Hi, here's the next one for the range. We sell through automation dealers, and their customers in small factories and labs keep asking for one machine that drives itself to a work station and does the handling there. So: a self-driving base with a six-axis collaborative arm on it, two small totes riding on the deck, and a gripper that lifts the totes on and off. Figure on 200 a year. It's a premium product, so reliability comes before price, but we can't pay for tooling that 200 a year won't carry.

The floors are dry and indoors, with ramps up to 5 % and narrow aisles. Keep the base within 700 mm wide and 900 mm long over everything that sticks out, under 280 kg, and able to turn right round in a 1.1 m aisle with the arm folded. It should drive at a walking pace, 1.3 m/s. The payload is 20 kg, held for as long as the job needs, out to 850 mm from the shoulder. The robot has to stand free while it works, because nobody will let us bolt anything to their floor. I want 6 hours on a charge at an average 300 W, on 48 V. It should charge itself at a dock, or from a cable if the dock is down.

People walk around it all day, so plan for ISO 10218-1 for the arm and ISO 3691-4 for the vehicle. No cables hanging along the arm, please. Customers will bring their own tools too, so the tool face is ISO 9409-1-50-4-M6. Dealers do the repairs on site with hand tools, so think about how they get at the battery, the electrics and a failed joint.

## Design

**What the load asks**

The payload weighs 20 × 9.81 = 196 N. I size the shoulder for 950 mm, not 850: 186 N m of load plus about 75 N m of the arm's own weight (estimate), 260 N m in all. On a 5 % ramp with 2 % rolling drag, 270 kg needs 270 × 9.81 × 0.07 = 185 N of push.

**1. Two driven wheels at mid-length**

A steered axle can't turn an 800 mm body on the spot. Four roller wheels could, but they need four drives and four good contacts. Two 180 mm wheels at mid-length, with four castors, turn the base about its centre. Each drive gives 21 N m, so the pair pushes with 2 × 21 / 0.09 = 467 N.

**2. Rockers keep the wheels down at a ramp**

With every wheel mounted rigidly, the drive wheels would hang 7.6 mm in the air at the foot of a 5 % ramp: the front castor touches 264 mm ahead and rises 13.2 mm, and the rear one touches 354 mm behind. So each drive shares a rocker with its front castor. The pivot lies 110 mm ahead of the axle, which puts 58 to 65 % of the rocker's load on the drive wheel, depending on how the castor trails. The ramp needs about 2° of swing, and the stops allow 4°.

**3. The arm stands at the rear**

J2's housing sweeps about 230 mm round J1, with its underside about 607 mm above the floor. The tote rims are at 620 mm. With the arm in the middle, a tote pushed right to the front would still start about 150 mm from J1, and be hit. With the arm 240 mm behind the middle, the totes start 301 mm away. The price is less reach past the front.

**4. Weight low down instead of outriggers**

Outriggers cost time at every stop and need clear floor. Instead the floor plate is 25 mm steel, about 0.31 m² × 25 mm × 7.85 = 61 kg, and the battery lies on it. I estimate that the parked base holds 620 N m to the rear, 530 to the side and 460 to the front. The controller limits J2 to 400 N m in ramps and stops.

In yaw only the drive wheels hold, with 100 N m at the least. J1 is therefore limited to 80 N m, far below what it could give.

The arm's foot has four M8 on a 148 mm circle. In J2's 420 N m brake stop the worst bolt sees about 1.7 kN, with the foot prying about its rim, against about 16 kN of preload in an M8 of class 8.8.

**5. Two joint sizes, one construction**

One size throughout would save parts, but three large joints in the wrist add about 10 kg at 0.84 m, or 82 N m at J2, which it doesn't have. So J1 to J3 are 117 mm across and the wrist joints 80 mm. Lasting torque is motor × ratio × 0.8, capped by the gear:

- J2: 2.3 × 160 × 0.8 = 294, capped at 281 N m, against 260. At 120:1 it would have 221 and fail.
- J3: 221 N m, against 139 from the load at 710 mm plus about 35 of its own weight.
- J4: 63 N m, against 48 from a level tote, whose centre lies at most 246 mm to the side of the axis, plus about 5 of the tool's weight. Tipped by 38°, the load would lie at 310 mm and ask for about 66 in all.
- J5: 63 N m, against 51 from the load at 260 mm plus a little of its own.

The brakes sit on the motor shafts, and J1's and J2's must slip before the base moves. J3's 3.2 N m would give 3.2 × 160 = 512 N m at J2, where the base bears 460 to the front. So J2's brake has 2.1 N m: it holds 2.1 × 160 = 336 N m, against 322 from 20 kg at full stretch, and with the gear's drag it slips at about 336 / 0.8 = 420. J1's has 0.5 N m: it holds 60 N m, against about 16 on a 5 % slope, and slips at about 75, below the 100 that the wheels hold in yaw. The wrist has 1 × 120 = 120 N m. The crossed rollers in J1's reducer see 2 × 420 / 0.09 = 9.3 kN in a J2 brake stop, against a static rating of 30 kN.

**6. Everything passes through the middle**

Motors, reducers, brakes and encoders are hollow. A tube turns with each output and carries at most one power pair and one bus cable, so nothing hangs along the arm. Each joint has its own drive board, which keeps the bundle that small.

**7. Sockets join the links**

Each spigot enters a socket, with a pin that allows one position and a ring of radial screws: twelve M4 or ten M3. The elbow and first wrist housings sit turned on their links by -118° and 103.5°. At the forearm's root, J3's brake slips at 3.2 × 120 / 0.8 = 480 N m, which would load each M3 with 4 × 480 / (10 × 0.066) = 2.9 kN, about 580 MPa in shear. That socket is therefore 22 mm deep and bonded as well.

**8. Seeing people from two corners**

One scanner at a corner is blind behind the body. Two, at opposite corners, look out through a 45 mm slot. The slot stops short of the side panels, which leaves an unseen wedge along each side, where a leg could be crushed against a wall. So a pressure-sensitive edge runs along each side and stops the wheels. It stands out 40 mm and gives way by 20 mm after it switches. It lies 290 mm up, so a foot that points at the robot meets the panel below it first and isn't felt. The wheels' 100 N m on about 25 kg m² brake a corner at 1.9 m/s². From 0.3 m/s it would need about 36 mm to stop, so turning is held to 0.2 m/s at the corners: 8 mm in the first 0.04 s (estimate), then 0.2² / (2 × 1.9) = 11 mm, 19 mm in all. With 1 mm to spare, the speed must be set from a measured stop. Four ultrasonic sensors cover each end, and there are five stop buttons.

**9. Power**

48 V × 40 Ah = 1920 Wh, or 6.4 h at 300 W. The dock's bars and the cable socket are separate inlets, each with its own diode and fuse, so neither battery nor socket can make the bars live.

**How it is made at 200 a year**

- Joint housings and links: sand-cast A356, machined at the seats. 600 housings of each size don't carry die-casting tools.
- Joint caps and totes: injection moulded, with 1° of draft.
- Cans, bearing plates and flanges: turned aluminium, seats cut together where they must be concentric.
- Chassis: S235 plate, cut and welded; threads drilled in jigs.
- Covers: 2 mm aluminium sheet, bent and welded. The shell corners, where three bends meet, are printed in resin.
- Side pockets and screen recess: vacuum-formed ABS.
- Bought: motors, reducers, brakes, encoders, wheel drives, castors, battery, controllers, scanners, side edges, gripper, camera.

**Assembly and service**

1. Weld the chassis; fit rockers, drives and castors.
2. Fit the floor electrics, the battery in its drawer, the shelf with its scanners, the remaining electrics and the upper frame.
3. Level the scanners while they can still be reached, slide on the end covers, lower the shell with its side edges, fit the side panels, foot, deck and nests.
4. Build each joint on the bench, measure where J1's and J2's brakes slip, then join the arm from the base outward and set it on its foot.
5. Fit gripper and totes; test stops and brake release.

Each side panel comes off with four screws; the right one opens on the isolator. The battery slides out behind the rear cover. A failed joint is changed whole, since its shaft is pressed and its tube bonded. Elbow and forearm are changed as one.

**Check against the brief**

- Size: met, 680 × 815 mm over side edges and charge socket, of 700 × 900.
- Mass: met, 250 kg of 280.
- Turning: met for the base, 986 mm circle in 1100. As drawn, J3's housing reaches about 600 mm from the centre, past the aisle's 550, so a folded pose has still to be found.
- Speed: met, 1.5 m/s for 1.3.
- Ramp: met for push and swing; grip to be tested. The rear castors are bolted to the chassis without springs, so the base can rock a little on a bump. They need a swinging beam, or proof that the arm can work with it.
- 20 kg to 850 mm: met at J2 (167 + 75 = 242 N m against 281), J3 and J5, and at J4 with the tote level: 20 × 9.81 × 0.246 = 48 N m plus about 5 of the tool's weight, against 63. Tipped until its centre is level with J4's axis, the load asks for about 66. It is under peak, so the controller limits the time. That misses a hold as long as the job needs, so J4 must get a stronger motor and reducer.
- 20 kg in a tote: missed. The gripper's guides bear about 8 kg (estimate); heavier loads need another tool. So the gripper must get guides for 20 kg, their weight counted at J4 too.
- Standing free: to be tested. With brakes like J3's, a power loss in a loaded swing would slew the base by 2 to 3°, and J2's could briefly tip it. J1's now slips at about 75 N m, below the 100 that the wheels hold, and J2's at about 420, below the 460 that the base bears to the front. In exchange a swing runs on: about 25 kg m² (estimate) at 1 rad/s hold 12.5 J, and 12.5 / 60 = 0.21 rad, or 12°, which the arm's safe distances must allow for. J2's has little room, with 322 N m to hold at full stretch. So both its holding and its slipping must be tested, warm and worn, and how far a full load sinks as it stops. If the brake's spread is too wide, 20 kg must stay short of full stretch.
- Run time: met with a new battery, 6.4 h; missed as it ages, since the 6 h take 94 % of its charge. To do 6 h at 80 % health it needs 1800 / 0.8 = 2250 Wh: 50 Ah and a larger bay, for which room has to be worked out between drives, castors and rear cover.
- Charging: met from a cable, missed at a dock. Both inlets are there, but the dock itself isn't designed yet. It must be designed to stand without floor bolts, and docking then tested.
- Tool face: met, with four M6 on 50 mm, spigot 63, recess 31.5 and pin hole 6 mm. The M8 tool socket sits in the flange's side and the fixed pin in our gripper's mount. In the recess and the pin hole they would keep off every tool without a hollow centring boss and a 6 mm hole for the pin.
- Cables: met up to the tool flange; two short leads run outside to gripper and camera.
- Standards: to be tested. The small scanners' safety rating, the side edges' stop and the push on a foot below them must be confirmed before the robot runs among people. So must the arm's contact forces and the rating of its speed and torque limits, for ISO 10218-1.
- Repair on site: met for battery and whole joints; missed for arm controller, router and converter; to be tested for the other electrics. The shell can't come off over the arm, so the units on the shelf are reached through the deck panel's opening, between the frame's rails. The rear screws of arm controller, router and converter lie under the arm plate or its edge, so they need another way in.
- Reliability: not shown; the life of reducers, bearings and brakes must be calculated.
- Cost: not costed. The moulds for caps and tote must be priced against 200 robots a year.

The model that follows doesn't have the gripper guides for 20 kg, the stronger J4, the folded pose, the larger battery with its bay, the way to the screws under the arm plate, or the dock. We can't release it until they are all in.

design.py (build123d, millimetres) builds the pieces and their assembly, and ends with product, the parts list, where each made piece names the folder of its shop programs. Its other words: bodies: what moves as one, the first standing still; joins: how the copies of a body hold; joints: a tree, each at 0 in the pose drawn; stops: copies that meet at the end of a range; couples: gears, screws, belts and cables; rolls: how it runs on the floor; cables: drawn only; order: each copy with the way it comes from, and how far; show: about six seconds of the product at work; along: threaded on before the wire is fixed; carries: the load of its use; yearly: how many are made in a year; spec: the ratings, loads, sizes and flows of such a product; drives: what moves each axis; tools: tool points with their payload. Part 1 of 4:

FILE: design.py
"""Mobile manipulator: a six-axis collaborative arm with a tote gripper on a self-driving base."""

from collections import defaultdict
from functools import cache
from math import acos, cos, radians, sin, sqrt, tan
from types import SimpleNamespace as Sizes

from build123d import *


# Body
WIDTH, LENGTH, CORNER = 600, 800, 35
CLEARANCE, SLOT_LOW, SLOT_HIGH, BAND_TOP, SHELL_LOW, SHOULDER_Z, DECK_Z = 40, 145, 190, 249, 250.5, 518, 560
SKIN, SKIN_BEND, SHELL_BEND, BROW_BEND, BROW = 2, 2, 8, 10, 26
PANEL_HALF, SEAM, SLOT_END = 210, 1, 222
EDGE_BREAK = 0.3  # on the cut edges that a hand meets
LINER = [(297, 222), (264, 298), (199, 363)]
POCKET = Sizes(length=420, height=70, z=420, depth=20, back=318)
SIDE_EDGE = Sizes(length=700, width=30, proud=40, z=290, plug=8, plug_in=4)  # pressure-sensitive, on the shell's sides
RECESS = Sizes(width=280, height=160, z=450, corner=18, depth=17, tilt=10, wall=2.6, flange=12)
SCREEN = Sizes(x=-14, width=191, height=130, thick=7, glass=(166, 111), screws=(150, 90))
PANEL_BUTTON_X, PANEL_BUTTON_PITCH = 114, 40
BUTTON_THREAD, SONAR_THREAD, AERIAL_THREAD, HOLE_PLAY = 22, 18, 6, 0.5
SONAR_XS, SONAR_Z, STOP_Z = (-225, -75, 75, 225), 225, 222
SIDE_BUTTONS = [(-265, 216), (-232, 216)]  # on the right side
CHARGE = Sizes(z=95, width=96, height=51, proud=5, window=(80, 40), bar=(85, 12.5, 7), bar_z=13, screw_x=28, pin_x=8, sunk=2, back=4, boss=(9, 4.5),
               thread=7, terminal=10, pin=4, pin_proud=3)  # the pilot pins end 2 behind the bars' faces
SOCKET_X, SOCKET_Z = -122, 96
LIDAR_AT, LIDAR_BODY, LIDAR_HEAD, LIDAR_HALF = (257, -363), 50, 48, 35
LIDAR_MOUNT = Sizes(t=6, reach=82, shim=2, base=18, screws=[(-18, 36), (18, 36), (0, 74)], pins=[(0, 34), (0, 60)], pin=4, pillars=(18, 62), pillar=40,
                    gap=2, flange=(48, 68))
DECK_X, AERIAL_YS, DECK_STOP_Y = 242, (308, 350), 275
HATCH = Sizes(half=233, front=-330, rear=220, thick=5, plug=(130, 100))
TOTE = Sizes(x=112, y=-182, rim=(179, 242), body=(154, 221), height=50, wall=2, post_x=87.5, post_y=95, post=25, draft=1)
NEST = Sizes(size=46, height=20, ledge=10, wall=16.5, x=104, y=127, screw=8, well=8, sunk=5, lead=3.5, lead_angle=30)

# Chassis
FLOOR_Z, FLOOR_T, SHELF_Z, PLATE_T, LUG_T = 42, 25, 237, 10, 8
FLOOR_TOP, SHELF_TOP = FLOOR_Z + FLOOR_T, SHELF_Z + PLATE_T
PLATE_X, PLATE_Y, WALL_X, WALL_END, BULKHEAD_YS = 295, 390, 120, 346, (-335, -50)
WHEEL_D, WHEEL_X, WHEEL_W, WHEEL_BAY, MOTOR_BAY = 180, 228, 50, 125, 43
AXLE_Z = WHEEL_D / 2
DRIVE = Sizes(d=70, length=135, flange=100, flange_t=8, pcd=86, hub=33, hub_pcd=40, web=10)
CASTOR = Sizes(x=205, y=290, rear=(225, 328), height=100, wheel=75, width=40, cheek=5, trail=26, bolts=(80, 60), plate=(100, 85), pad=92, pad_width=104, well=148)
ROCKER = Sizes(t=20, pivot=(-110, 105), stop=(-190, 119), swing=4, top=132, back=148, shaft=30, journal=25, pin=30,
               hub=18.5, spot=42, bush=(38, 9), bush_flange=2.5, press=0.04, play=0.1, end_float=0.6)  # the hub is spot-faced from both sides
BATTERY = Sizes(width=224, y=52, length=292, height=165, screw_ys=(12, 172), screw_z=35, grip=(100, 26, 20), grip_z=115, socket=(50, 12, 24))
LEAD_NOTCH, EDGE_STRIP = (332, 192), Sizes(wall=1.5, leg=6)  # the walls step back from the battery's leads
DRAWER = Sizes(side=55, screws=(70, 364), side_end=373, end=380, handle=(200, 70), hand=(110, 28), hand_z=44)
TUBE, TUBE_WALL, TUBE_CORNER, FRAME_X, FRAME_YS, FRAME_TOP = 40, 3, 4, 180, (-280, 160, 320), 535
POST_FOOT = Sizes(width=56, length=100, bolts=72)
ARM_PLATE = Sizes(t=20, front=135, rear=345, half=200, ear=235, ear_end=235, cable=60)
SLEEVE, SLEEVE_HOLE, DECK_POST, SHELF_WAY, LINER_PILLAR = 14, 14.25, 12, 36, 15
DECK_SPACER, SPACER_X, SPACER_Y, RAIL_BOLT_X = 20, 140, -130, 100
TAB_X, TAB_REACH, TAB_HOLE, SHELL_FOOT_AT, SERVICE_Y, SERVICE_Z, LUG = 120, 30, 18, (282, 112), 197, 60, 24
TOP_TAB_AT, TAB_STUD = (110, -315), Sizes(d=7, length=2.3, head=13, thread=8)
FAN_AT, FAN, FAN_HOLES, FAN_T, GUARD_T = (0, -180), 120, 105, 25, 1.5

# Arm
ARM_Y, SHOULDER_HEIGHT = 240, 667
UPPER_ARM, ELBOW_OFFSET, FOREARM = 440, 126, 400
UPPER_WAIST, FORE_WAIST = 45, 33
ELBOW_CLOCK, WRIST_CLOCK = -118, 103.5  # the elbow and wrist housings sit turned about their links
POSE = (-2.5, 38, -90.5, 47.5, 73.5, 1)  # J1 to J6
GAP, SLANT, CAP_DRAFT, GASKET_GAP, PLAY, PRESS, BOND = 2, 20, 1, 1.35, 0.04, 0.03, 0.04
CAN_PILOT, BEARING_PRESS, BEARING_SLIDE, SPOT, GASKET_T, BAND_GRIP = 16, 0.012, 0.01, 1.5, 2, 0.25
SPRING_ROOM, RETAINER_T, RETAINER_NIP, CARRIER_T, CARRIER_PILOT = 1, 2, 0.15, 2.2, 1
HUB_PRESS = 0.045  # of the motor shaft in the H7 bores of wave generator and brake hub
SNAP_RING = Sizes(t=1.2, wide=1.75, gap=3, groove=1.3)  # lugless shaft rings of the WR series
PIN, PIN_LENGTH, PIN_PRESS, PIN_SLIDE, PIN_PLAY, ROOT_DEPTH = 3, 10, 0.02, 0.03, 0.05, 22
DOWEL_FLOAT = 0.5  # each way along the slot that takes the second of two dowels
ENCODER_EAR, ENCODER_THREAD, ENCODER_HUB, HUB_SCREW_ANGLE = 2, 4, 3.7, 155
BRAKE_PIN, BRAKE_PIN_DEPTH, RING_GAP = 6, 3.5, 0.4
PAD_T, PAD_GAP, BRIDGE_THREAD = 1, 0.85, 7
GEAR_EFFICIENCY, SHOULDER_RATIO = 0.8, 160  # J2 is geared lower than J1 and J3
SLIP_BRAKES = {"J1": ("Base", 0.5), "J2": ("Shoulder", 2.1)}  # N m; they slip before the base moves
PILLAR_ANGLES, TOP_PILLAR, BOARD_T, CABLE_PLATE_T = (35, 130, -130, -35), 10, 1.6, 1
CABLE_BEND, MOTOR_WAY, THERMISTOR_WAY, SIGNAL_WAY, WINDING = 3.5, 90, 50, -60, 4
XT60, XT30 = Sizes(pitch=7.2, socket=16, mated=27), Sizes(pitch=5, socket=9, mated=17.5)  # 30 A (60 A peak) and 15 A (30 A peak)
FOOT = Sizes(r=84, z=555, flange=17, flare=69, pcd=148, seat=8, dowel=8)
ELBOW = Sizes(r=48.5, wall=4.5, end=45, edge=4, crown=2, collar=16, cone=4, branch=72, blend=4.5)

# The two joint sizes. z runs along the axis from the branch's middle toward the cap, x along the branch.
LARGE = Sizes(
    name="Large", r=58.5, wall=4.5, face=-65, branch=73, blend=8, parting=39, top=84, top_slope=3, crown=10, cap_wall=2.2, bead=1.4,
    band=11, band_t=2, socket=100, socket_depth=12, neck=92, cup=86, ring_screws=12, ring_screw=(4, 12), ring_z=5.3,
    # inside
    clock_pin=(4, 10, 6), gear_size=32, gear=110, gear_z=(-68, -64.5, -20, -18), gear_pilot=88, gear_out=76, flexspline=83, teeth=14, wave_z=-38, nose=-24,
    rollers=40, roller=6, roller_pcd=90, roller_z=-58, race_z=-52, diaphragm_z=-54.5, roller_kn=(20, 30),
    gear_pcd=98, gear_screw=(5, 18), gear_screws=16, spot=9.5, web=6.5, out_pcd=64, out_screw=(6, 14), out_screws=12, out_seat=11, out_pin=20,
    can=86, can_bore=82, retainer_r=25, retainer_screw=8, can_flange=5, shoulder=6,
    bearing=(25, 37, 7, 28.8), seal=(33, 4), front=-11, rear=25, stator=(80, 47, -8, 18), rotor=(46, 30), room=70, shaft_end=24, shaft_bore=16.5,
    snap_groove=24, tail_seal=(22, 28, 4), tube=15, tube_bearing=(15, 21, 4, 17),
    plate=3, brake=(72, 16), brake_pcd=62, brake_screw=(4, 25), encoder=(50, 6), pillar_r=48.5, pillar=25, board=52.7, sensor=(34, 6),
    wire=2.6, phase=2.2, lead_hole=6, riser=51, bus_x=35, motor_r=47, motor_plug=(6, 24), brake_socket=(19, -35), encoder_socket=(9, -37.5),
    thermistor_socket=(23, 40.5), power_r=46, power={"tube": (XT60, 152), "branch": (XT60, 270), "wrist": (XT30, 208)},
    bridge=Sizes(half=22, ys=(31, 47), notch=(12.5, 42.5), corner=4.2, screw=(17.3, 42.5)),
    ratio=120, motor_amps=20, motor_torque=(2.3, 6), gear_torque=(281, 459), brake_torque=3.2)  # N m, lasting and repeated peak
SMALL = Sizes(
    name="Small", r=40, wall=3.8, face=-50, branch=52, blend=5, parting=30, top=63, top_slope=0, crown=7, cap_wall=2, bead=1.2,
    band=9, band_t=1.5, socket=66, socket_depth=9, neck=60, cup=55, ring_screws=10, ring_screw=(3, 10), ring_z=4.3,
    # inside
    clock_pin=(3, 8, 4.5), gear_size=20, gear=72, gear_z=(-52, -49.5, -18, -16.5), gear_pilot=57, gear_out=50, flexspline=52, teeth=7.5, wave_z=-31, nose=-21,
    rollers=30, roller=5, roller_pcd=56, roller_z=-44, race_z=-39.5, diaphragm_z=-41, roller_kn=(9, 12),
    gear_pcd=65, gear_screw=(3, 14), gear_screws=12, spot=6, web=4.5, out_pcd=41, out_screw=(4, 10), out_screws=12, out_seat=7.5, out_pin=14.5,
    can=57, can_bore=52, retainer_r=18.5, retainer_screw=6, can_flange=4, shoulder=5,
    bearing=(17, 26, 5, 19.9), seal=(23, 3), front=-11, rear=15, stator=(50, 30, -8.5, 9), rotor=(29, 20), room=47, shaft_end=16, shaft_bore=13,
    snap_groove=16.4, tail_seal=(15, 21, 3), tube=12, tube_bearing=(12, 18, 4, 14),
    plate=3, brake=(50, 11), brake_pcd=43, brake_screw=(3, 20), encoder=(35, 4), pillar_r=31, pillar=18, board=35.2, sensor=(30, 6),
    wire=2, phase=1.4, lead_hole=4, riser=34, bus_x=20, motor_r=31.5, motor_plug=(3.5, 17), brake_socket=(14, -19), encoder_socket=(2.5, -30),
    thermistor_socket=(17, 24.3), power_r=30.5, power={"tube": (XT30, 150), "branch": (XT30, 210)},
    bridge=Sizes(half=15.5, ys=(21.5, 32.5), notch=(7.5, 28.2), corner=2.7, screw=(11.5, 29)),
    ratio=120, motor_amps=7, motor_torque=(0.66, 1.9), gear_torque=(64, 113), brake_torque=1)
for j in (LARGE, SMALL):
    j.mouth = j.face - GAP
    j.seat = j.r - j.band_t
    j.tip = j.mouth - j.socket_depth + 0.5
    j.collar = j.gear - 2
    j.shoulder_z = j.gear_z[3] + j.can_flange
    j.screw_z = j.shoulder_z + j.shoulder
    j.lip_z = 2 * j.gear_z[3] - j.gear_z[2]
    j.nose_r = j.seal[0] / 2 + 3
    j.out_thread = j.out_screw[1] - j.web + 1
    j.gear_thread = j.gear_screw[1] - j.can_flange - j.shoulder + 1.5
    j.can_end = j.rear + j.bearing[2] + 2
    j.brake_z = j.can_end + j.plate
    j.encoder_z = j.brake_z + j.brake[1]
    j.board_z = j.brake_z + j.pillar
    j.cable_plate_z = j.board_z + BOARD_T + TOP_PILLAR
    j.cap_seat = j.cable_plate_z + CABLE_PLATE_T
    j.tube_z = (j.tip + 1.5, j.board_z + BOARD_T + j.sensor[1] + ENCODER_HUB)
    j.land = j.tube - 0.05
    j.bearing_seat = j.bearing[1] - BEARING_PRESS
    j.sensor_pcd = j.sensor[0] - 5
    j.offset = j.branch - j.mouth
    j.tail_seal_z = j.diaphragm_z - j.tail_seal[2] - 0.5
    j.tail_z = j.tail_seal_z - 1
    j.can_spigot = j.seal[0] + 7
    j.carrier = j.tube_bearing[1] + 2.4
    j.retainer_seat = j.front + RETAINER_T - j.retainer_screw
    j.snap_z = j.front - j.bearing[2] - SNAP_RING.t / 2
ROOT = Sizes(**vars(SMALL) | {"socket_depth": ROOT_DEPTH})  # the forearm's root carries J3's moment in a deep, bonded socket

# Tool: z runs out along the last axis from the middle of its housing
FLANGE = Sizes(face=88.5, spigot=63, spigot_h=6.5, recess=31.5, recess_h=6.2, pcd=50, pin=6, cable=13)  # ISO 9409-1-50-4-M6
ADAPTER = Sizes(d=76, t=14, seat=5.5, flat=25, screw_x=7, way=17, lug=(23, 15), lug_top=122)  # lug
BRACKET = Sizes(width=40, t=11, end=229, grip_screws=(24, 130, 214), camera_zs=(150, 175))
TOOL_SOCKET = Sizes(thread=12, depth=9, collar=2, nose=8, nose_length=4, plug=(10, 28),  # M8 circular connector, IEC 61076-2-104
                    z=70.5, seat=39, spot=17.5)  # in the flange's side, so that the recess stays free
GRIPPER = Sizes(width=36, depth=33, z=(122, 231), jaw_x=(12, 30), jaw_top=264, stroke=10, slide=38, slide_y=4,
                cover=(28, 62, 4), cover_screws=(22, 56), lamps=(-5, 0, 5), lamp_z=47, socket_z=28, groove=(2.5, 34, 2), groove_y=5)
RAIL = Sizes(x=111, y=-57, height=36, web=6, length=230, z=246, lip=15, tongue=18, tongue_half=82, taper=2.6, lip_t=8, windows=((12, 27), (38, 86)), screw=100,
             boss=(22, 9, 6), rib=2, corner=2.7, pin=(3, 8), pin_in=3.5, pin_holes=(4.2, 6))  # pin
STRUT = Sizes(t=10, bar=26, brace=9, pad=12)
CAMERA = Sizes(side=29, z=(140, 185), lens=20, side_holes=(14, 32))  # behind the gripper

# Metric screws: pitch, clearance hole, cap head diameter, key
PITCH = {2: 0.4, 3: 0.5, 4: 0.7, 5: 0.8, 6: 1, 8: 1.25}
CLEAR = {2: 2.4, 3: 3.4, 4: 4.5, 5: 5.5, 6: 6.6, 8: 9}
HEAD = {2: 3.8, 3: 5.5, 4: 7, 5: 8.5, 6: 10, 8: 13}
KEY = {2: 1.5, 3: 2.5, 4: 3, 5: 4, 6: 5, 8: 6}
SUNK_HEAD, SINK = 2.24, 0.2

# Units on the chassis: (width, length, height), feet at both ends of the length, places (x, y)
UNITS = {
    "Arm controller": Sizes(size=(260, 170, 110), z=SHELF_TOP, at=[(0, ARM_Y - 170 / 4)], feet=(-110, 110)),
    "Computer": Sizes(size=(170, 140, 65), z=SHELF_TOP, at=[(-150, -10)], feet=(-65, 65)),
    "Safety controller": Sizes(size=(90, 110, 100), z=SHELF_TOP, at=[(195, -10)], feet=(0,)),
    "Wheel driver": Sizes(size=(45, 130, 100), z=SHELF_TOP, at=[(-100, -190), (100, -190)], feet=(0,)),
    "Converter": Sizes(size=(70, 130, 40), z=SHELF_TOP, at=[(225, 165)], feet=(0,)),
    "Router": Sizes(size=(80, 100, 30), z=SHELF_TOP, at=[(-215, 175)], feet=(0,)),
    "Inertial unit": Sizes(size=(40, 40, 22), z=SHELF_TOP, at=[(-10, -48)], feet=(0,)),
    "Return block": Sizes(size=(70, 30, 30), z=SHELF_TOP, at=[(-25, 68)], feet=(0,)),
    "Drive fuses": Sizes(size=(70, 50, 36), z=SHELF_TOP, at=[(-185, -150)], feet=(0,)),
    "Charge fuses": Sizes(size=(50, 50, 36), z=SHELF_TOP, at=[(160, -140)], feet=(0,)),
    "Charge diodes": Sizes(size=(60, 60, 36), z=SHELF_TOP, at=[(225, -135)], feet=(0,)),
    "Converter fuse": Sizes(size=(24, 40, 30), z=FLOOR_TOP, at=[(150, 170)], feet=(0,)),
    "Contactor": Sizes(size=(52, 52, 66), z=FLOOR_TOP, at=[(-75, -275), (0, -275), (75, -275)], feet=(0,)),
    "Fuse block": Sizes(size=(36, 50, 36), z=None, at=[(285, 216)], feet=(0,)),  # on the right wall at (y, z), beside the battery's plug
    "Isolator": Sizes(size=(56, 50, 56), z=FLOOR_TOP, at=[(240, 170)], feet=(0,)),
}
UNIT_FOOT, UNIT_FOOT_T = 14, 2
POWER_BOARD = Sizes(at=(75, -10), size=(100, 130), holes=(90, 120), pillar=10, inlet=(-30, 52), outlet_x=32, outlet_ys=(45, 30, 15, 0, -15, -30, -45))
SHELF_WAYS = [(0, -300), (50, -305), (-45, -97), (45, -97), (-245, -215), (245, -215), (-245, 280), (245, 280)]
WALL_THREAD, SHAFT_THREAD, FLANGE_THREAD, ADAPTER_THREAD = 14, 18, 8, 11
CUT = Mode.SUBTRACT
ON_BASE = (Align.CENTER, Align.CENTER, Align.MIN)


def circle(r, count, start=0):
    return [polar(r, start + 360 * k / count) for k in range(count)]


def polar(r, angle):
    return r * cos(radians(angle)), r * sin(radians(angle))


def pair(x, y):
    return [(-x, y), (x, y)]


def four(x, y, at=(0, 0)):
    return [(at[0] + a, at[1] + b) for b in (-y, y) for a in (-x, x)]


def edged(corners):
    """An outline's corners; one with a third number is chamfered by so much."""
    points = []
    for k, corner in enumerate(corners):
        here = Vector(*corner[:2])
        if len(corner) == 2:
            points.append(corner)
            continue
        for other in (corners[k - 1], corners[(k + 1) % len(corners)]):
            points.append(tuple(here + (Vector(*other[:2]) - here).normalized() * corner[2])[:2])
    return points


def outline(corners, plane=Plane.XY):
    with BuildSketch(plane) as sketch:
        with BuildLine():
            Polyline(*edged(corners), close=True)
        make_face()
    return sketch.sketch


def turn(profile, mode=Mode.ADD, axis=Axis.Z):
    """Revolves (radius, position) corners about z or x."""
    corners = profile if axis == Axis.Z else [(p[1], p[0], *p[2:]) for p in profile]
    revolve(outline(corners, Plane.XZ), axis, mode=mode)


def rod(d, z0, z1, at=((0, 0),), mode=Mode.ADD, on=Plane.XY):
    with Locations(*[on.location * Pos(x, y, z0) for x, y in at]):
        Cylinder(d / 2, z1 - z0, align=ON_BASE, mode=mode)


def bore(d, z0, z1, at=((0, 0),), on=Plane.XY):
    rod(d, z0, z1, at, CUT, on)


def block(width, length, z0, z1, at=((0, 0),), mode=Mode.ADD, on=Plane.XY, corner=0):
    with BuildSketch(on.offset(z0)) as sketch:
        with Locations(*at):
            RectangleRounded(width, length, corner) if corner else Rectangle(width, length)
    extrude(sketch.sketch, z1 - z0, dir=on.z_dir, mode=mode)


def countersink(m, depth, places):
    """Holes for ISO 10642 screws, down from each place."""
    top, neck = SUNK_HEAD * m / 2 + SINK, CLEAR[m] / 2
    with BuildPart() as cutter:
        turn([(0, 0.3), (top + 0.3, 0.3), (neck, neck - top), (neck, -depth), (0, -depth)])
    with Locations(*places):
        add(cutter.part, mode=CUT)


def blind_thread(m, depth, places):
    """Tapped holes, drilled three pitches deeper, down from each place."""
    with Locations(*places):
        Cylinder(m / 2, depth, align=(Align.CENTER, Align.CENTER, Align.MAX), mode=CUT)
        Cylinder((m - PITCH[m]) / 2, depth + 3 * PITCH[m], align=(Align.CENTER, Align.CENTER, Align.MAX), mode=CUT)


def dowel_slot(d, pins):
    """The two centres of the slot for the second pin, which points at the first, and its width."""
    first, second = (Vector(*p) for p in pins)
    way = (second - first).normalized() * DOWEL_FLOAT
    return tuple(second - way)[:2], tuple(second + way)[:2], d + PIN_SLIDE


def dowel_seats(d, pins, z0, z1):
    """A hole locates on the first pin, and a slot clocks on the second."""
    _, end, width = dowel_slot(d, pins)
    bore(width, z0, z1, pins[:1])
    with BuildSketch(Plane.XY.offset(z0)) as sketch:
        SlotCenterPoint(pins[1], end, width)
    extrude(sketch.sketch, z1 - z0, mode=CUT)


def rims(part, *positions, axis=Axis.Z):
    """The edges that lie square to the axis at these positions, without those that cross a sheet's thickness."""
    square = part.edges().filter_by(Plane(origin=(0, 0, 0), z_dir=axis.direction))
    return [e for at in positions for e in square.filter_by_position(axis, at - 0.01, at + 0.01) if abs(e.length - SKIN) > 0.01]


def openings_in(part, *planes):
    """The edges of the windows in the faces that lie on these planes."""
    faces = [f for plane in planes for f in part.faces().filter_by(plane) if abs(plane.to_local_coords(f.center()).Z) < 0.01]
    return [e for f in faces for wire in f.inner_wires() for e in wire.edges()]


def break_edges(edges, size):
    """With size 0 the piece is as it is cut, before it is dressed."""
    if size:
        chamfer(edges, size)


def ring(outer, inner, z0, z1):
    with BuildPart() as part:
        rod(outer, z0, z1)
        bore(inner, z0, z1)
    return part.part


def bent_section(corners, thickness, radius, plane):
    """A strip of sheet whose outer face follows the corners, which run anticlockwise."""
    points = [Vector(*p) for p in corners]
    normals = [(b - a).normalized().rotate(Axis.Z, 90) for a, b in zip(points, points[1:])]
    inner = [p + (m + n) * (thickness / (1 + m.dot(n))) for p, m, n in zip(points, normals[:1] + normals, normals + normals[-1:])]
    with BuildSketch(plane) as sketch:
        with BuildLine():
            FilletPolyline(*points, radius=radius + thickness)
            FilletPolyline(*inner, radius=radius)
            Line(points[0], inner[0])
            Line(points[-1], inner[-1])
        make_face()
    return sketch.sketch


# Standard parts


@cache
def cap_screw(m, length):
    with BuildPart() as part:
        turn([(0, -length), (m / 2, -length, 0.1 * m), (m / 2, 0), (HEAD[m] / 2, 0), (HEAD[m] / 2, m, 0.1 * m), (0, m)])
        with BuildSketch(Plane.XY.offset(m)):
            RegularPolygon(KEY[m] / 2, 6, major_radius=False)
        extrude(amount=-0.55 * m, mode=CUT)
    return part.part


@cache
def sunk_screw(m, length):
    with BuildPart() as part:
        turn([(0, -length), (m / 2, -length, 0.1 * m), (m / 2, (1 - SUNK_HEAD) * m / 2), (SUNK_HEAD * m / 2, 0), (0, 0)])
        with BuildSketch():
            RegularPolygon((m + 1) / 4, 6, major_radius=False)
        extrude(amount=-0.44 * m, mode=CUT)
    return part.part


@cache
def button_screw(m, length):
    with BuildPart() as part:
        with BuildSketch(Plane.XZ):
            with BuildLine():
                Polyline((0.95 * m, 0.3), (0.95 * m, 0), (m / 2, 0), (m / 2, -length), (0, -length), (0, 0.55 * m), (0.4 * m, 0.55 * m))
                RadiusArc((0.4 * m, 0.55 * m), (0.95 * m, 0.3), m)
            make_face()
        revolve()
        with BuildSketch(Plane.XY.offset(0.55 * m)):
            RegularPolygon(0.3 * m, 6, major_radius=False)
        extrude(amount=-0.4 * m, mode=CUT)
    return part.part


@cache
def set_screw(m, length):
    with BuildPart() as part:
        turn([(0, -length), (m / 2, -length, 0.17 * m), (m / 2, 0), (0, 0)])
        with BuildSketch():
            RegularPolygon(0.225 * m, 6, major_radius=False)
        extrude(amount=-0.4 * m, mode=CUT)
    return part.part


@cache
def nut(m):
    with BuildPart() as part:
        with BuildSketch():
            RegularPolygon(HEAD[m] / 2, 6, major_radius=False)
        extrude(amount=0.8 * m)
        bore(m, 0, m)
    return part.part


def grommet(hole, panel):
    """Rubber, with a lip on each side of the panel, whose face is z = 0."""
    r, wall = hole / 2, 1.5
    with BuildPart() as part:
        turn([(r - wall, -panel - wall), (r + 0.6, -panel - wall, 0.5), (r + 0.6, -panel), (r, -panel), (r, 0), (r + wall, 0), (r + wall, wall, 0.5),
              (r - wall, wall)])
    return part.part


@cache
def pillar(m, length):
    """Hexagon spacer with a stud below and a tapped hole above."""
    with BuildPart() as part:
        with BuildSketch():
            RegularPolygon(HEAD[m] / 2, 6, major_radius=False)
        extrude(amount=length)
        rod(m, -2 * m, 0)
        bore(m, length - 2.5 * m, length)
    return part.part


@cache
def ring_nut(thread):
    with BuildPart() as part:
        with BuildSketch():
            RegularPolygon(thread / 2 + 2.5, 8, major_radius=False, rotation=22.5)
        extrude(amount=4)
        bore(thread, 0, 4)
    return part.part


@cache
def dowel(d, length):
    with BuildPart() as part:
        turn([(0, 0), (d / 2, 0, 0.5), (d / 2, length, 0.5), (0, length)])
    return part.part


@cache
def make_tab_stud():
    """Shoulder screw; z = 0 is the face that its shoulder seats on."""
    s = TAB_STUD
    with BuildPart() as part:
        turn([(0, -s.thread), (2.5, -s.thread, 0.5), (2.5, 0), (s.d / 2, 0), (s.d / 2, s.length), (s.head / 2, s.length, 0.8),
              (s.head / 2, s.length + 3, 0.5), (0, s.length + 3)])
        with BuildSketch(Plane.XY.offset(s.length + 3)):
            RegularPolygon(1.5, 6, major_radius=False)
        extrude(amount=-2.2, mode=CUT)
    return part.part


@cache
def make_clinch_nut():
    with BuildPart() as part:
        turn([(2.5, -0.9), (3.2, -0.9), (3.2, 0), (4.35, 0), (4.35, 2), (2.5, 2)])
    return part.part


# Joints

BRANCH = Plane(origin=(0, 0, 0), x_dir=(0, 0, -1), z_dir=(1, 0, 0))


def parting(j, lift=0):
    """The slanted face on which the cap sits."""
    return Plane(origin=(0, 0, j.parting), x_dir=(cos(radians(SLANT)), 0, sin(radians(SLANT))),
                 z_dir=(-sin(radians(SLANT)), 0, cos(radians(SLANT)))).offset(lift)


def ring_places(j, mouth, r):
    """The radial screws of a socket. mouth: its rim, with z pointing out of the socket."""
    return [mouth * Rot(0, 0, (k + 0.5) * 360 / j.ring_screws) * Pos(r, 0, -j.ring_z) * Rot(0, 90, 0) for k in range(j.ring_screws)]


def clock_place(j, mouth):
    """Where the pin that clocks a spigot stands out of it, between two screws."""
    return mouth * Pos(j.socket / 2, 0, -j.ring_z) * Rot(0, 90, 0)


def clock_slot(j):
    """Width and depth of the slot in a socket's wall that takes that pin; the band covers it."""
    return j.clock_pin[0] + PIN_PLAY, j.ring_z + j.clock_pin[0] / 2 + 0.5


def cut_clock_slot(j, mouth):
    width, depth = clock_slot(j)
    block(j.seat - j.socket / 2 + 2, width, -depth, 0, [((j.seat + j.socket / 2) / 2, 0)], CUT, Plane(mouth))


def cut_socket(j, mouth):
    """Bore, band seat, slot and screw holes that take the next spigot."""
    with BuildPart(mode=Mode.PRIVATE) as cutter:
        turn([(0, 0), (j.socket / 2 + 0.5, 0), (j.socket / 2, -0.5), (j.socket / 2, -j.socket_depth), (0, -j.socket_depth)])
        turn([(j.seat, 0), (j.r + 8, 0), (j.r + 8, -j.band), (j.seat, -j.band)])
    add(cutter.part.moved(mouth), mode=CUT)
    cut_clock_slot(j, mouth)
    countersink(j.ring_screw[0], j.seat - j.neck / 2, ring_places(j, mouth, j.seat))


def cut_spigot_threads(j, mouth):
    with Locations(*ring_places(j, mouth, j.socket / 2)):
        Cylinder(j.ring_screw[0] / 2, (j.socket - j.cup) / 2 + 1, align=(Align.CENTER, Align.CENTER, Align.MAX), mode=CUT)
    bore(j.clock_pin[0] - PIN_PRESS, (j.cup - j.socket) / 2 - 1, 0, on=Plane(clock_place(j, mouth)))


def branch_mouth(x):
    return BRANCH.offset(x).location


def tee(r, branch_r, length, blend):
    """A long barrel that flows into its branch."""
    with BuildPart() as part:
        Cylinder(r, 4 * r, rotation=(0, 0, 180))
        rod(2 * branch_r, 0, length, on=BRANCH)
        fillet(part.edges().filter_by(GeomType.BSPLINE), blend)
    return part.part


def housing_room(j, stock=0, reach=None):
    """The cored hollow; stock is left on the faces that are bored."""
    floor, inside = j.screw_z + SPOT, j.r - j.wall
    with BuildPart() as branch:
        rod(2 * inside - 2, 0, j.branch - j.socket_depth - 5, on=BRANCH)
        split(bisect_by=Plane.XY.offset(floor))
        rod(j.neck, 0, reach or j.branch, on=BRANCH)
        bore(2 * j.r - 1, 2 * j.face, floor)
    with BuildPart() as room:
        turn([(0, 2 * j.face), ((j.gear + 1) / 2 - stock, 2 * j.face), ((j.gear + 1) / 2 - stock, j.shoulder_z - stock),
              (j.can / 2 - stock, j.shoulder_z - stock),
              (j.can / 2 - stock, floor), (inside, floor, 1.5), (inside, 2 * j.top), (0, 2 * j.top)])
        add(branch.part)
    return room.part


def housing(j):
    with BuildPart() as part:
        add(tee(j.r, j.r - 0.5, j.branch, j.blend))
        split(bisect_by=Plane.XY.offset(j.face))
        split(bisect_by=parting(j), keep=Keep.BOTTOM)
        add(housing_room(j), mode=CUT)
        turn([(0, j.shoulder_z), (j.can / 2 + 0.5, j.shoulder_z), (0, j.shoulder_z + j.can / 2 + 0.5)], CUT)
        cut_socket(j, branch_mouth(j.branch))
        bore(CLEAR[j.gear_screw[0]], j.shoulder_z, j.screw_z, gear_holes(j))
        bore(j.spot, j.screw_z, j.screw_z + SPOT + 2, gear_holes(j))
        bore(PIN + PIN_PLAY, j.shoulder_z, j.screw_z + SPOT, [gear_pin(j)])
    return part.part


def gear_holes(j):
    return circle(j.gear_pcd / 2, j.gear_screws, 180 / j.gear_screws)


def out_holes(j):
    return circle(j.out_pcd / 2, j.out_screws)


def gear_pin(j):
    """One dowel clocks housing, motor can and reducer."""
    return -j.gear_pcd / 2, 0


def out_pin(j):
    return polar(j.out_pin, 180 / j.out_screws)


def retainer_holes(j):
    return circle(j.retainer_r, 3)


def brake_holes(j):
    return circle(j.brake_pcd / 2, 3, 30)


def brake_pin(j):
    """A dowel clocks the brake plate, and with it the output encoder's head, to the motor can."""
    return polar(j.brake_pcd / 2, 210)


def encoder_holes(j):
    return circle(j.brake_pcd / 2, 2, SIGNAL_WAY)


def pillar_holes(j):
    return [polar(j.pillar_r, angle) for angle in PILLAR_ANGLES]


def sensor_holes(j):
    return circle(j.sensor_pcd / 2, 2, 90)


def cap_dome(j, inset):
    r, lean = j.r - inset, tan(radians(CAP_DRAFT))
    with BuildPart() as part:
        turn([(0, 0), (r + j.parting * lean, 0), (r - j.top * lean, j.parting + j.top), (0, j.parting + j.top)])
        split(bisect_by=Plane(Pos(0, 0, j.top - inset) * Rot(0, -j.top_slope, 0)), keep=Keep.BOTTOM)
        fillet(part.faces().sort_by(Axis.Z)[-1].edges(), j.crown - inset)
    return part.part


def cap_outside(j):
    with BuildPart() as bead:
        turn([(0, 0), (j.r + j.bead + 0.6, 0), (j.r + j.bead - 0.9, j.top), (0, j.top)])
        split(bisect_by=parting(j, GASKET_GAP + 3 * j.bead), keep=Keep.BOTTOM)
        fillet(bead.faces().sort_by(Axis.Z)[-1].edges(), 0.8 * j.bead)
    with BuildPart() as part:
        add(cap_dome(j, 0))
        add(bead.part)
        split(bisect_by=parting(j, GASKET_GAP))
    return part.part


def cap_room(j):
    with BuildPart() as part:
        add(cap_dome(j, j.cap_wall))
        for angle in PILLAR_ANGLES:
            with BuildSketch(Plane.XY.offset(j.cap_seat)):
                with PolarLocations(j.pillar_r + 5, 1, angle):
                    SlotCenterToCenter(10, 9.4)
            extrude(amount=j.top + 4 - j.cap_seat, taper=-CAP_DRAFT, mode=CUT)
    return part.part


def cap_wells(j):
    """The four sunk screw holes."""
    with BuildPart() as part:
        with Locations(*[(x, y, j.cap_seat) for x, y in pillar_holes(j)]):
            Cylinder(CLEAR[3] / 2, 2.5, align=ON_BASE)
        with Locations(*[(x, y, j.cap_seat + 2.5) for x, y in pillar_holes(j)]):
            Cone(3, 3.2, 11, align=ON_BASE)
    return part.part


def cap(j):
    with BuildPart() as part:
        add(cap_outside(j))
        add(cap_room(j), mode=CUT)
        add(cap_wells(j), mode=CUT)
    return part.part


def cap_gasket(j):
    with BuildPart() as part:
        with BuildSketch():
            Ellipse(j.r / cos(radians(SLANT)), j.r)
            Ellipse((j.r - 3.5) / cos(radians(SLANT)), j.r - 3.5, mode=CUT)
        extrude(amount=GASKET_T)
    return part.part


def band(j):
    return ring(2 * j.r, 2 * (j.seat - BAND_GRIP), -j.band, 0)


def gap_ring(j):
    return ring(2 * j.r - 0.6, j.collar + 0.4, 0, 1.5)


def output_flange_profile(j):
    face, top, spigot, seat = j.gear_z[0], j.gear_z[1] - 0.5, (j.socket - PLAY) / 2, (j.tube + BOND) / 2
    return [(j.tube / 2 - 1, j.tip, 0.5), (spigot, j.tip, 0.8), (spigot, j.mouth), (j.collar / 2, j.mouth, 0.3), (j.collar / 2, top, 0.5),
            (j.gear_out / 2, top, 0.5), (j.gear_out / 2, face), (seat, face, 0.5), (seat, j.tube_z[0]), (j.tube / 2 - 1, j.tube_z[0])]


def flange_threads(j):
    """Depth and places of the blind threads for the socket's screws."""
    return (j.socket - j.cup) / 2, ring_places(j, Pos(0, 0, j.mouth), j.socket / 2)


def output_flange(j):
    with BuildPart() as part:
        turn(output_flange_profile(j))
        bore(CLEAR[j.out_screw[0]], j.tip, j.gear_z[0], out_holes(j))
        bore(j.out_seat, j.tip, j.gear_z[0] - j.web, out_holes(j))
        blind_thread(j.ring_screw[0], *flange_threads(j))
        bore(PIN - PIN_PRESS, j.tip, j.gear_z[0], [out_pin(j)])
        bore(j.clock_pin[0] - PIN_PRESS, -j.clock_pin[2] - 1.7, 0, on=Plane(clock_place(j, Pos(0, 0, j.mouth))))
    return part.part


def motor_can_profile(j):
    """The rear bearing slides in its seat against a wave spring; the bearing plate is pressed into the mouth."""
    front, outer, seat = j.gear_z[3], (j.can - PLAY) / 2, (j.bearing[1] + BEARING_SLIDE) / 2
    stator, floor = (j.stator[0] + BOND) / 2, j.rear + j.bearing[2] + SPRING_ROOM
    mouth, spigot, top = (j.gear_pilot - PLAY - PRESS) / 2, (j.can_spigot - PLAY) / 2, j.brake_z - 0.5
    return [(mouth, front, 0.5), (j.gear / 2, front, 0.5), (j.gear / 2, j.shoulder_z), (outer, j.shoulder_z),
            (outer, j.shoulder_z + CAN_PILOT), (outer - 0.5, j.shoulder_z + CAN_PILOT + 1.5), (outer - 0.5, j.can_end, 1),
            (spigot, j.can_end), (spigot, top, 0.5),
            (j.seal[0] / 2, top, 0.3), (j.seal[0] / 2, floor), (seat, floor), (seat, j.rear, 0.5), (j.room / 2, j.rear),
            (j.room / 2, j.stator[3]), (stator, j.stator[3]), (stator, j.front, 0.3), (j.can_bore / 2, j.front),
            (j.can_bore / 2, j.lip_z), (mouth, j.lip_z)]


def lead_hole(j):
    """Height and diameter of the hole through which the stator's leads leave."""
    return (j.stator[3] + j.rear) / 2, j.lead_hole


def motor_can(j):
    z, d = lead_hole(j)
    with BuildPart() as part:
        turn(motor_can_profile(j))
        bore(CLEAR[j.gear_screw[0]], j.gear_z[3], j.shoulder_z, gear_holes(j))
        bore(j.brake_screw[0], j.rear, j.can_end, brake_holes(j))
        bore(PIN - PIN_PRESS, j.gear_z[3], j.shoulder_z, [gear_pin(j)])
        bore(PIN - PIN_PRESS, j.can_end - BRAKE_PIN_DEPTH - 1, j.can_end, [brake_pin(j)])
        bore(d, j.room / 2 - 2, j.can, [(-z, 0)], on=BRANCH.rotated((0, 0, MOTOR_WAY)))
    return part.part


def bearing_plate_profile(j):
    """Its rim is pressed into the can, centres the reducer and is shut in by it. The seal's bore lets a sleeve reach the inner ring."""
    low, seat, top = j.gear_z[2], j.front - j.bearing[2], j.front - RETAINER_NIP
    rim, outer = (j.gear_pilot - PLAY) / 2, j.can_bore / 2 - 0.2
    return [(j.seal[0] / 2, j.nose, 0.5), (j.nose_r, j.nose, 0.5), (j.nose_r, low), (rim, low, 0.3), (rim, j.lip_z, 0.3), (outer, j.lip_z),
            (outer, top, 0.3), (j.bearing_seat / 2, top, 0.5), (j.bearing_seat / 2, seat), (j.seal[0] / 2, seat, 0.3)]


def bearing_plate(j):
    with BuildPart() as part:
        turn(bearing_plate_profile(j))
        bore(CLEAR[3], j.gear_z[2], j.front, retainer_holes(j))
        bore(HEAD[3] + 0.5, j.gear_z[2], j.retainer_seat, retainer_holes(j))
    return part.part


def retainer(j):
    """Clamps the front bearing's outer ring, which so takes the wave generator's thrust both ways. The narrowest ring still stands proud of its plate."""
    with BuildPart() as part:
        rod(2 * (j.retainer_r + 4), 0, RETAINER_T)
        bore(j.seal[0], 0, RETAINER_T)
        bore(3, 0, RETAINER_T, retainer_holes(j))
    return part.part


def carrier_profile(j):
    """z = 0 is the board's underside. Bearing seat and encoder pilot are concentric, so the head is centred on the cable tube."""
    seat, pilot, floor = (j.tube_bearing[1] - BEARING_PRESS) / 2, (j.carrier - 0.02) / 2, j.tube_bearing[2] - CARRIER_T
    top = BOARD_T + CARRIER_PILOT
    return [(seat, -CARRIER_T, 0.3), (j.sensor[0] / 2, -CARRIER_T, 0.3), (j.sensor[0] / 2, 0), (pilot, 0), (pilot, top, 0.3),
            (seat - 0.9, top), (seat - 0.9, floor), (seat, floor)]


def encoder_carrier(j):
    with BuildPart() as part:
        turn(carrier_profile(j))
        bore(2, -CARRIER_T, 0, sensor_holes(j))
    return part.part


def motor_shaft_profile(j):
    """Its tail reaches into the flexspline's seal, which keeps the grease out of the bore."""
    end, seat, shoulder = (j.shaft_end + HUB_PRESS) / 2, j.bearing[0] / 2 + 0.005, j.bearing[3] / 2 - 0.2
    rotor, collar, tip, tail = (j.rotor[1] - BOND) / 2, j.stator[3] - 2, j.encoder_z + j.encoder[1] - 1, j.tail_seal[0] / 2
    return [(j.shaft_bore / 2, j.tail_z), (tail, j.tail_z, 0.4), (tail, j.wave_z - 1), (end, j.wave_z),
            (end, j.nose - 1), (seat, j.nose - 0.5), (seat, j.front), (shoulder, j.front),
            (shoulder, j.stator[2] + 1), (rotor, j.stator[2] + 2), (rotor, collar), (rotor + 1.5, collar), (rotor + 1.5, collar + 3),
            (shoulder, collar + 3), (shoulder, j.rear),
            (seat, j.rear), (seat, j.brake_z - 0.5), (end, j.brake_z), (end, tip, 0.4), (j.shaft_bore / 2, tip)]


def motor_shaft(j):
    """The front bearing's inner ring stands between the shoulder and a snap ring."""
    with BuildPart() as part:
        turn(motor_shaft_profile(j))
        add(ring(j.bearing[3], j.snap_groove, j.snap_z - SNAP_RING.groove / 2, j.snap_z + SNAP_RING.groove / 2), mode=CUT)
    return part.part


def cable_tube_profile(j, land):
    """Its far end is ground for the bearing that centres it and for the encoder's hub."""
    (low, top), r, start = j.tube_z, j.tube / 2, j.board_z - CARRIER_T - 0.5
    step = [(r, start), (land / 2, start)] if land < j.tube else []
    return [(r - 1, low, 0.4), (r, low, 0.3), *step, (land / 2, top, 0.3), (r - 1, top, 0.4)]


def cable_tube(j):
    with BuildPart() as part:
        turn(cable_tube_profile(j, j.land))
    return part.part


def bridge_outline(j):
    """Lies under the row of transistors, between the brake and the motor's plug."""
    b = j.bridge
    with BuildSketch() as sketch:
        with Locations((0, b.ys[0])):
            Rectangle(2 * b.half, b.ys[1] - b.ys[0], align=(Align.CENTER, Align.MIN))
        fillet(sketch.vertices().group_by(Axis.Y)[-1], b.corner)
        with Locations((0, b.notch[1])):
            RectangleRounded(2 * b.notch[0], 20, b.corner, align=(Align.CENTER, Align.MIN), mode=CUT)
        Circle(j.brake[0] / 2 + 0.5, mode=CUT)
    return sketch.sketch


def brake_plate(j):
    wing = bridge_outline(j)
    with BuildPart() as part:
        with BuildSketch():
            Circle(j.brake[0] / 2 + 1)
            add(wing)
            for angle in PILLAR_ANGLES:
                with PolarLocations(j.pillar_r - 8, 1, angle):
                    SlotCenterToCenter(16, 8.4)
            Circle(j.can_spigot / 2, mode=CUT)
        extrude(amount=j.plate)
        bore(CLEAR[j.brake_screw[0]], 0, j.plate, brake_holes(j))
        bore(3, 0, j.plate, pillar_holes(j))
        bore(CLEAR[3], 0, j.plate, pair(*j.bridge.screw))
        bore(PIN + PIN_SLIDE, 0, j.plate, [brake_pin(j)])
    return part.part


def heat_bridge(j):
    """Leads the transistors' heat down to the motor can, and so into the casting."""
    with BuildPart() as part:
        extrude(bridge_outline(j), j.pillar - PAD_GAP)
        blind_thread(3, BRIDGE_THREAD, [Pos(*p) * Rot(180, 0, 0) for p in pair(*j.bridge.screw)])
    return part.part


def gap_pad(j):
    with BuildPart() as part:
        extrude(bridge_outline(j), PAD_T)
    return part.part


def drive_board(j):
    with BuildPart() as part:
        with BuildSketch():
            Circle(j.board)
            for angle, wires in ((180, 4), (0, 2), (SIGNAL_WAY, 3)):
                with PolarLocations(j.board, 1, angle):
                    RectangleRounded(3 * j.wire + 2, wires * j.wire, 1.2, mode=CUT)
            with PolarLocations(j.board, 1, THERMISTOR_WAY):
                RectangleRounded(2 * j.wire + 1, 3, 1.2, mode=CUT)
        extrude(amount=BOARD_T)
        bore(j.carrier + 0.3, 0, BOARD_T)
        bore(3.2, 0, BOARD_T, pillar_holes(j))
        bore(2.2, 0, BOARD_T, sensor_holes(j))
    return part.part


def cable_plate(j):
    with BuildPart() as part:
        with BuildSketch():
            Circle(j.tube / 2 + 11)
            for angle in PILLAR_ANGLES:
                with PolarLocations(j.pillar_r / 2 + 4, 1, angle):
                    SlotCenterToCenter(j.pillar_r - 8, 8.4)
            Circle(j.tube / 2 + 4, mode=CUT)
        extrude(amount=CABLE_PLATE_T)
        bore(CLEAR[3], 0, CABLE_PLATE_T, pillar_holes(j))
        bore(2.5, 0, CABLE_PLATE_T, circle(j.tube / 2 + 7.5, 2, 90))
    return part.part


# Bought parts of a joint


def raceway(j, side, play):
    """The V of the crossed rollers, from the hub's rim (-1) or the case's bore (1), going inward along the axis."""
    r, tip = j.roller_pcd / 2 + side * RING_GAP, j.roller_pcd / 2 + j.roller / sqrt(2) + play
    return [(r, j.gear_z[1]), (r, j.roller_z - tip + r), (tip, j.roller_z), (r, j.roller_z + tip - r)]


# The case is the output bearing's outer ring and the hub its inner ring: the raceways are ground into them, ahead of the cup,
# and hold the rollers both ways. The rollers are drawn as one ridge on the hub, without their seal and filling plug
def reducer(j):
    _, case, floor, rim = j.gear_z
    groove, cup, step = raceway(j, 1, 0.04), j.flexspline / 2 + 0.1, j.race_z + RING_GAP
    with BuildPart() as part:
        turn([(j.gear / 2, case, 0.5), (j.gear / 2, rim, 0.5), (j.gear_pilot / 2, rim, 0.3), (j.gear_pilot / 2, floor), (cup, floor),
              (cup, step), (groove[0][0], step), *reversed(groove)])
        bore(j.gear_screw[0], rim - j.gear_thread, rim, gear_holes(j))
        bore(PIN + PIN_PLAY, rim - 4, rim, [gear_pin(j)])
    return part.part


def flexspline(j):
    face, case, end = j.gear_z[0], j.gear_z[1], j.gear_z[2] - 0.5
    hub, ridge, cup, step, way = (j.gear_out - PLAY) / 2, raceway(j, -1, 0), j.flexspline / 2, j.diaphragm_z, j.tail_seal[1] / 2
    with BuildPart() as part:
        turn([(way, face, 0.5), (hub, face, 0.5), (hub, case), *ridge, (ridge[0][0], j.race_z), (cup + 0.5, j.race_z), (cup + 0.5, step), (cup, step),
              (cup, end), (cup - 0.9, end), (cup - 0.9, step), (way, step)])
        bore(j.out_screw[0], face, face + j.out_thread, out_holes(j))
        bore(PIN + PIN_PLAY, face, face + PIN_LENGTH / 2 + 1, [out_pin(j)])
    return part.part


def wave_generator(j):
    shaft, cam, low, top = j.shaft_end / 2, j.flexspline / 2 - 1, j.gear_z[2] - j.teeth, j.gear_z[2] - 0.5
    with BuildPart() as part:
        turn([(shaft, j.wave_z), (shaft + 5, j.wave_z), (shaft + 5, low), (cam, low), (cam, top), (j.nose_r + 1, top), (j.nose_r + 1, j.nose - 1),
              (shaft, j.nose - 1)])
    return part.part


def stator(j):
    with BuildPart() as part:
        add(ring(*j.stator))
        add(ring(j.room - 4, j.stator[1] + 2, j.stator[3], j.stator[3] + WINDING))
    return part.part


def rotor(j):
    return ring(*j.rotor, j.stator[2] + 2, j.stator[3] - 2)


def inner_ring(bearing):
    inner, _, width, outer = bearing
    with BuildPart() as part:
        turn([(inner / 2, 0, 0.3), (outer / 2, 0), (outer / 2, width), (inner / 2, width, 0.3)])
        add(ring(outer + 0.8, outer - 1, width / 4, 0.75 * width))
    return part.part

def outer_ring(bearing, shield):
    _, outer, width, inner = bearing
    with BuildPart() as part:
        rod(outer, 0, width)
        bore(inner + 0.1, 0, width)
        bore(inner + 0.9, width / 4 - 0.03, 0.75 * width + 0.03)
        bore(shield, 0, 0.3)
        bore(shield, width - 0.3, width)
    return part.part


def wave_spring(j):
    r, thick = j.bearing[1] / 2, 0.3
    crests = [(k * r / 2, (SPRING_ROOM + 0.2 - thick) * (k % 2) - 0.2) for k in range(-2, 3)]
    with BuildPart() as part:
        extrude(outline(crests + [(x, z + thick) for x, z in reversed(crests)], Plane.XZ), r, both=True)
        add(ring(2 * r - 0.4, j.seal[0] + 0.4, -1, 2), mode=Mode.INTERSECT)
    return part.part


def snap_ring(j):
    s = SNAP_RING
    with BuildPart() as part:
        add(ring(j.snap_groove + 2 * s.wide, j.snap_groove, -s.t / 2, s.t / 2))
        block(j.snap_groove, s.gap, -s.t, s.t, [(j.snap_groove / 2, 0)], CUT)
    return part.part


def lip_seal(shaft, seat, width):
    """Its open side, which faces the grease, is up."""
    outer, inner = seat / 2, shaft / 2
    with BuildPart() as part:
        turn([(inner + 1, 0), (outer, 0), (outer, width), (outer - 1, width), (outer - 1, 1), (inner + 1.2, 1), (inner + 0.6, width - 0.5),
              (inner, width - 0.5), (inner, width - 1.2)])
    return part.part


def brake(j):
    d, length = j.brake
    with BuildPart() as part:
        rod(d, 0, length)
        bore(j.shaft_end + 9, 0, length)
        bore(j.brake_pcd - 7, 1.9, 4.1)
        bore(2, length - ENCODER_THREAD, length, encoder_holes(j))
        bore(CLEAR[j.brake_screw[0]], 0, length, brake_holes(j))
    return part.part


def brake_disc(j):
    with BuildPart() as part:
        rod(j.shaft_end + 8, 0, j.brake[1] - 3)
        rod(j.brake_pcd - 8, 2, 4)
        bore(j.shaft_end, 0, j.brake[1])
    return part.part


def motor_encoder(j):
    """Its two ears lie between the brake's screws, and have screws of their own."""
    d, length = j.encoder
    with BuildPart() as part:
        with BuildSketch():
            SlotOverall(j.brake[0], j.brake[0] - j.brake_pcd, rotation=SIGNAL_WAY)
        extrude(amount=ENCODER_EAR)
        rod(d, 0, length)
        bore(j.shaft_end + 1, 0, length)
        bore(d - 5, 0.7, length - 0.8)
        bore(CLEAR[2], 0, length, encoder_holes(j))
    return part.part


def motor_encoder_disc(j):
    return ring(j.encoder[0] - 6, j.shaft_end + HUB_PRESS + BOND, 1, j.encoder[1] - 1.1)


def bush(hole, length, lip, play=BOND, slit=0):
    r = (hole - play) / 2
    inner = r - 0.33
    with BuildPart() as part:
        turn([(inner, -length), (r, -length), (r, 0), (r + lip, 0), (r + lip, 0.6), (inner, 0.6)])
        if slit:
            block(hole, slit, -length, 1, [(hole / 2, 0)], CUT)
    return part.part


def lead_bush(j):
    return bush(j.lead_hole, (j.can - j.room) / 2, 0.5)


def tube_bush(j):
    """Slit, so that it goes over the leads after their plugs have passed the tube."""
    return bush(j.tube - 2, 6, 1, play=0.4, slit=0.6)


def output_encoder(j):
    d, length = j.sensor
    with BuildPart() as part:
        rod(d, 0, length)
        bore(j.tube + 1, 0, length)
        bore(j.carrier, 0, CARRIER_PILOT + 0.1)
        bore(d - 9, 1.7, length - 0.7)
        bore(CLEAR[2], 0, length, sensor_holes(j))
    return part.part


def hub_screw(j):
    """Where the set screw enters the hub of the output encoder."""
    return Rot(0, 0, HUB_SCREW_ANGLE) * Pos(j.land / 2 + 3, 0, j.sensor[1] + 2) * Rot(0, 90, 0)


def output_encoder_disc(j):
    length = j.sensor[1]
    with BuildPart() as part:
        rod(j.sensor[0] - 9.6, 2, length - 1)
        rod(j.tube + 0.9, 2, length + 1)
        rod(j.land + 6, length + 0.3, length + ENCODER_HUB)
        bore(j.land + 0.03, 0, length + ENCODER_HUB)
        bore(2, -3.5, 0, on=Plane(hub_screw(j)))
    return part.part


@cache
def make_large_housing():
    return housing(LARGE)


@cache
def make_small_housing():
    return housing(SMALL)


@cache
def make_large_cap():
    return cap(LARGE)


@cache
def make_small_cap():
    return cap(SMALL)


@cache
def make_large_cap_gasket():
    return cap_gasket(LARGE)


@cache
def make_small_cap_gasket():
    return cap_gasket(SMALL)


@cache
def make_large_band():
    return band(LARGE)


@cache
def make_small_band():
    return band(SMALL)


@cache
def make_large_gap_ring():
    return gap_ring(LARGE)


@cache
def make_small_gap_ring():
    return gap_ring(SMALL)


@cache
def make_large_output_flange():
    return output_flange(LARGE)


@cache
def make_small_output_flange():
    return output_flange(SMALL)


@cache
def make_large_motor_can():
    return motor_can(LARGE)


@cache
def make_small_motor_can():
    return motor_can(SMALL)


@cache
def make_large_bearing_plate():
    return bearing_plate(LARGE)


@cache
def make_small_bearing_plate():
    return bearing_plate(SMALL)


@cache
def make_large_motor_shaft():
    return motor_shaft(LARGE)


@cache
def make_small_motor_shaft():
    return motor_shaft(SMALL)


@cache
def make_large_cable_tube():
    return cable_tube(LARGE)


@cache
def make_small_cable_tube():
    return cable_tube(SMALL)


@cache
def make_large_brake_plate():
    return brake_plate(LARGE)


@cache
def make_small_brake_plate():
    return brake_plate(SMALL)


@cache
def make_large_heat_bridge():
    return heat_bridge(LARGE)


@cache
def make_small_heat_bridge():
    return heat_bridge(SMALL)


@cache
def make_large_gap_pad():
    return gap_pad(LARGE)


@cache
def make_small_gap_pad():
    return gap_pad(SMALL)


@cache
def make_large_drive_board():
    return drive_board(LARGE)


@cache
def make_small_drive_board():
    return drive_board(SMALL)


@cache
def make_large_cable_plate():
    return cable_plate(LARGE)


@cache
def make_small_cable_plate():
    return cable_plate(SMALL)


@cache
def make_large_reducer():
    return reducer(LARGE)


@cache
def make_small_reducer():
    return reducer(SMALL)


@cache
def make_large_flexspline():
    return flexspline(LARGE)


@cache
def make_small_flexspline():
    return flexspline(SMALL)


@cache
def make_large_wave_generator():
    return wave_generator(LARGE)


@cache
def make_small_wave_generator():
    return wave_generator(SMALL)


@cache
def make_large_stator():
    return stator(LARGE)


@cache
def make_small_stator():
    return stator(SMALL)


@cache
def make_large_rotor():
    return rotor(LARGE)


@cache
def make_small_rotor():
    return rotor(SMALL)


@cache
def make_large_inner_ring():
    return inner_ring(LARGE.bearing)


@cache
def make_small_inner_ring():
    return inner_ring(SMALL.bearing)


@cache
def make_large_outer_ring():
    return outer_ring(LARGE.bearing, LARGE.seal[0])


@cache
def make_small_outer_ring():
    return outer_ring(SMALL.bearing, SMALL.seal[0])


@cache
def make_large_snap_ring():
    return snap_ring(LARGE)


@cache
def make_small_snap_ring():
    return snap_ring(SMALL)


@cache
def make_large_shaft_seal():
    return lip_seal(LARGE.bearing[0], *LARGE.seal)


@cache
def make_small_shaft_seal():
    return lip_seal(SMALL.bearing[0], *SMALL.seal)


@cache
def make_large_brake():
    return brake(LARGE)


@cache
def make_small_brake():
    return brake(SMALL)


@cache
def make_large_brake_disc():
    return brake_disc(LARGE)


@cache
def make_small_brake_disc():
    return brake_disc(SMALL)


@cache
def make_large_motor_encoder():
    return motor_encoder(LARGE)


@cache
def make_small_motor_encoder():
    return motor_encoder(SMALL)


@cache
def make_large_motor_encoder_disc():
    return motor_encoder_disc(LARGE)


@cache
def make_small_motor_encoder_disc():
    return motor_encoder_disc(SMALL)


@cache
def make_large_output_encoder():
    return output_encoder(LARGE)


@cache
def make_small_output_encoder():
    return output_encoder(SMALL)


@cache
def make_large_output_encoder_disc():
    return output_encoder_disc(LARGE)


@cache
def make_small_output_encoder_disc():
    return output_encoder_disc(SMALL)


@cache
def make_large_lead_bush():
    return lead_bush(LARGE)


@cache
def make_small_lead_bush():
    return lead_bush(SMALL)


@cache
def make_large_tube_bush():
    return tube_bush(LARGE)


@cache
def make_small_tube_bush():
    return tube_bush(SMALL)


@cache
def make_large_retainer():
    return retainer(LARGE)


@cache
def make_small_retainer():
    return retainer(SMALL)


@cache
def make_large_encoder_carrier():
    return encoder_carrier(LARGE)


@cache
def make_small_encoder_carrier():
    return encoder_carrier(SMALL)


@cache
def make_large_wave_spring():
    return wave_spring(LARGE)


@cache
def make_small_wave_spring():
    return wave_spring(SMALL)


@cache
def make_large_tail_seal():
    return lip_seal(*LARGE.tail_seal)


@cache
def make_small_tail_seal():
    return lip_seal(*SMALL.tail_seal)


@cache
def make_large_tube_inner_ring():
    return inner_ring(LARGE.tube_bearing)


@cache
def make_small_tube_inner_ring():
    return inner_ring(SMALL.tube_bearing)


@cache
def make_large_tube_outer_ring():
    return outer_ring(LARGE.tube_bearing, LARGE.tube_bearing[1] - 2)


@cache
def make_small_tube_outer_ring():
    return outer_ring(SMALL.tube_bearing, SMALL.tube_bearing[1] - 2)


# J2's reducer has the sizes of the large one and more teeth
make_shoulder_reducer, make_shoulder_flexspline = make_large_reducer, make_large_flexspline
make_shoulder_wave_generator = make_large_wave_generator
# J1's and J2's brakes have the sizes of the large one and weaker springs
make_base_brake = make_shoulder_brake = make_large_brake
make_base_brake_disc = make_shoulder_brake_disc = make_large_brake_disc


# Links

FOOT_TOP = SHOULDER_HEIGHT + LARGE.mouth - FOOT.z
FOOT_BOLTS, FOOT_DOWELS = circle(FOOT.pcd / 2, 4, 45), pair(FOOT.pcd / 2, 0)


def foot_profile():
    j, low = LARGE, FOOT_TOP - LARGE.band
    return [(j.neck / 2, 0, 1), (FOOT.r, 0, 0.5), (FOOT.r, FOOT.flange - 2, 2), (FOOT.flare, FOOT.flange), (FOOT.flare - 4, FOOT.flange + 5),
            (j.r + 1.5, low), (j.seat, low), (j.seat, FOOT_TOP),
            (j.socket / 2, FOOT_TOP, 0.5), (j.socket / 2, FOOT_TOP - j.socket_depth), (j.neck / 2, FOOT_TOP - j.socket_depth)]


@cache
def make_foot():
    with BuildPart() as part:
        turn(foot_profile())
        countersink(LARGE.ring_screw[0], LARGE.seat - LARGE.neck / 2, ring_places(LARGE, Pos(0, 0, FOOT_TOP), LARGE.seat))
        cut_clock_slot(LARGE, Pos(0, 0, FOOT_TOP))
        bore(CLEAR[8], 0, FOOT_TOP, FOOT_BOLTS)
        bore(15, FOOT.seat, FOOT_TOP, FOOT_BOLTS)
        dowel_seats(FOOT.dowel, FOOT_DOWELS, 0, FOOT_TOP)
    return part.part


UPPER_LENGTH, FORE_LENGTH = UPPER_ARM - 2 * LARGE.branch, FOREARM - ELBOW.branch - SMALL.branch
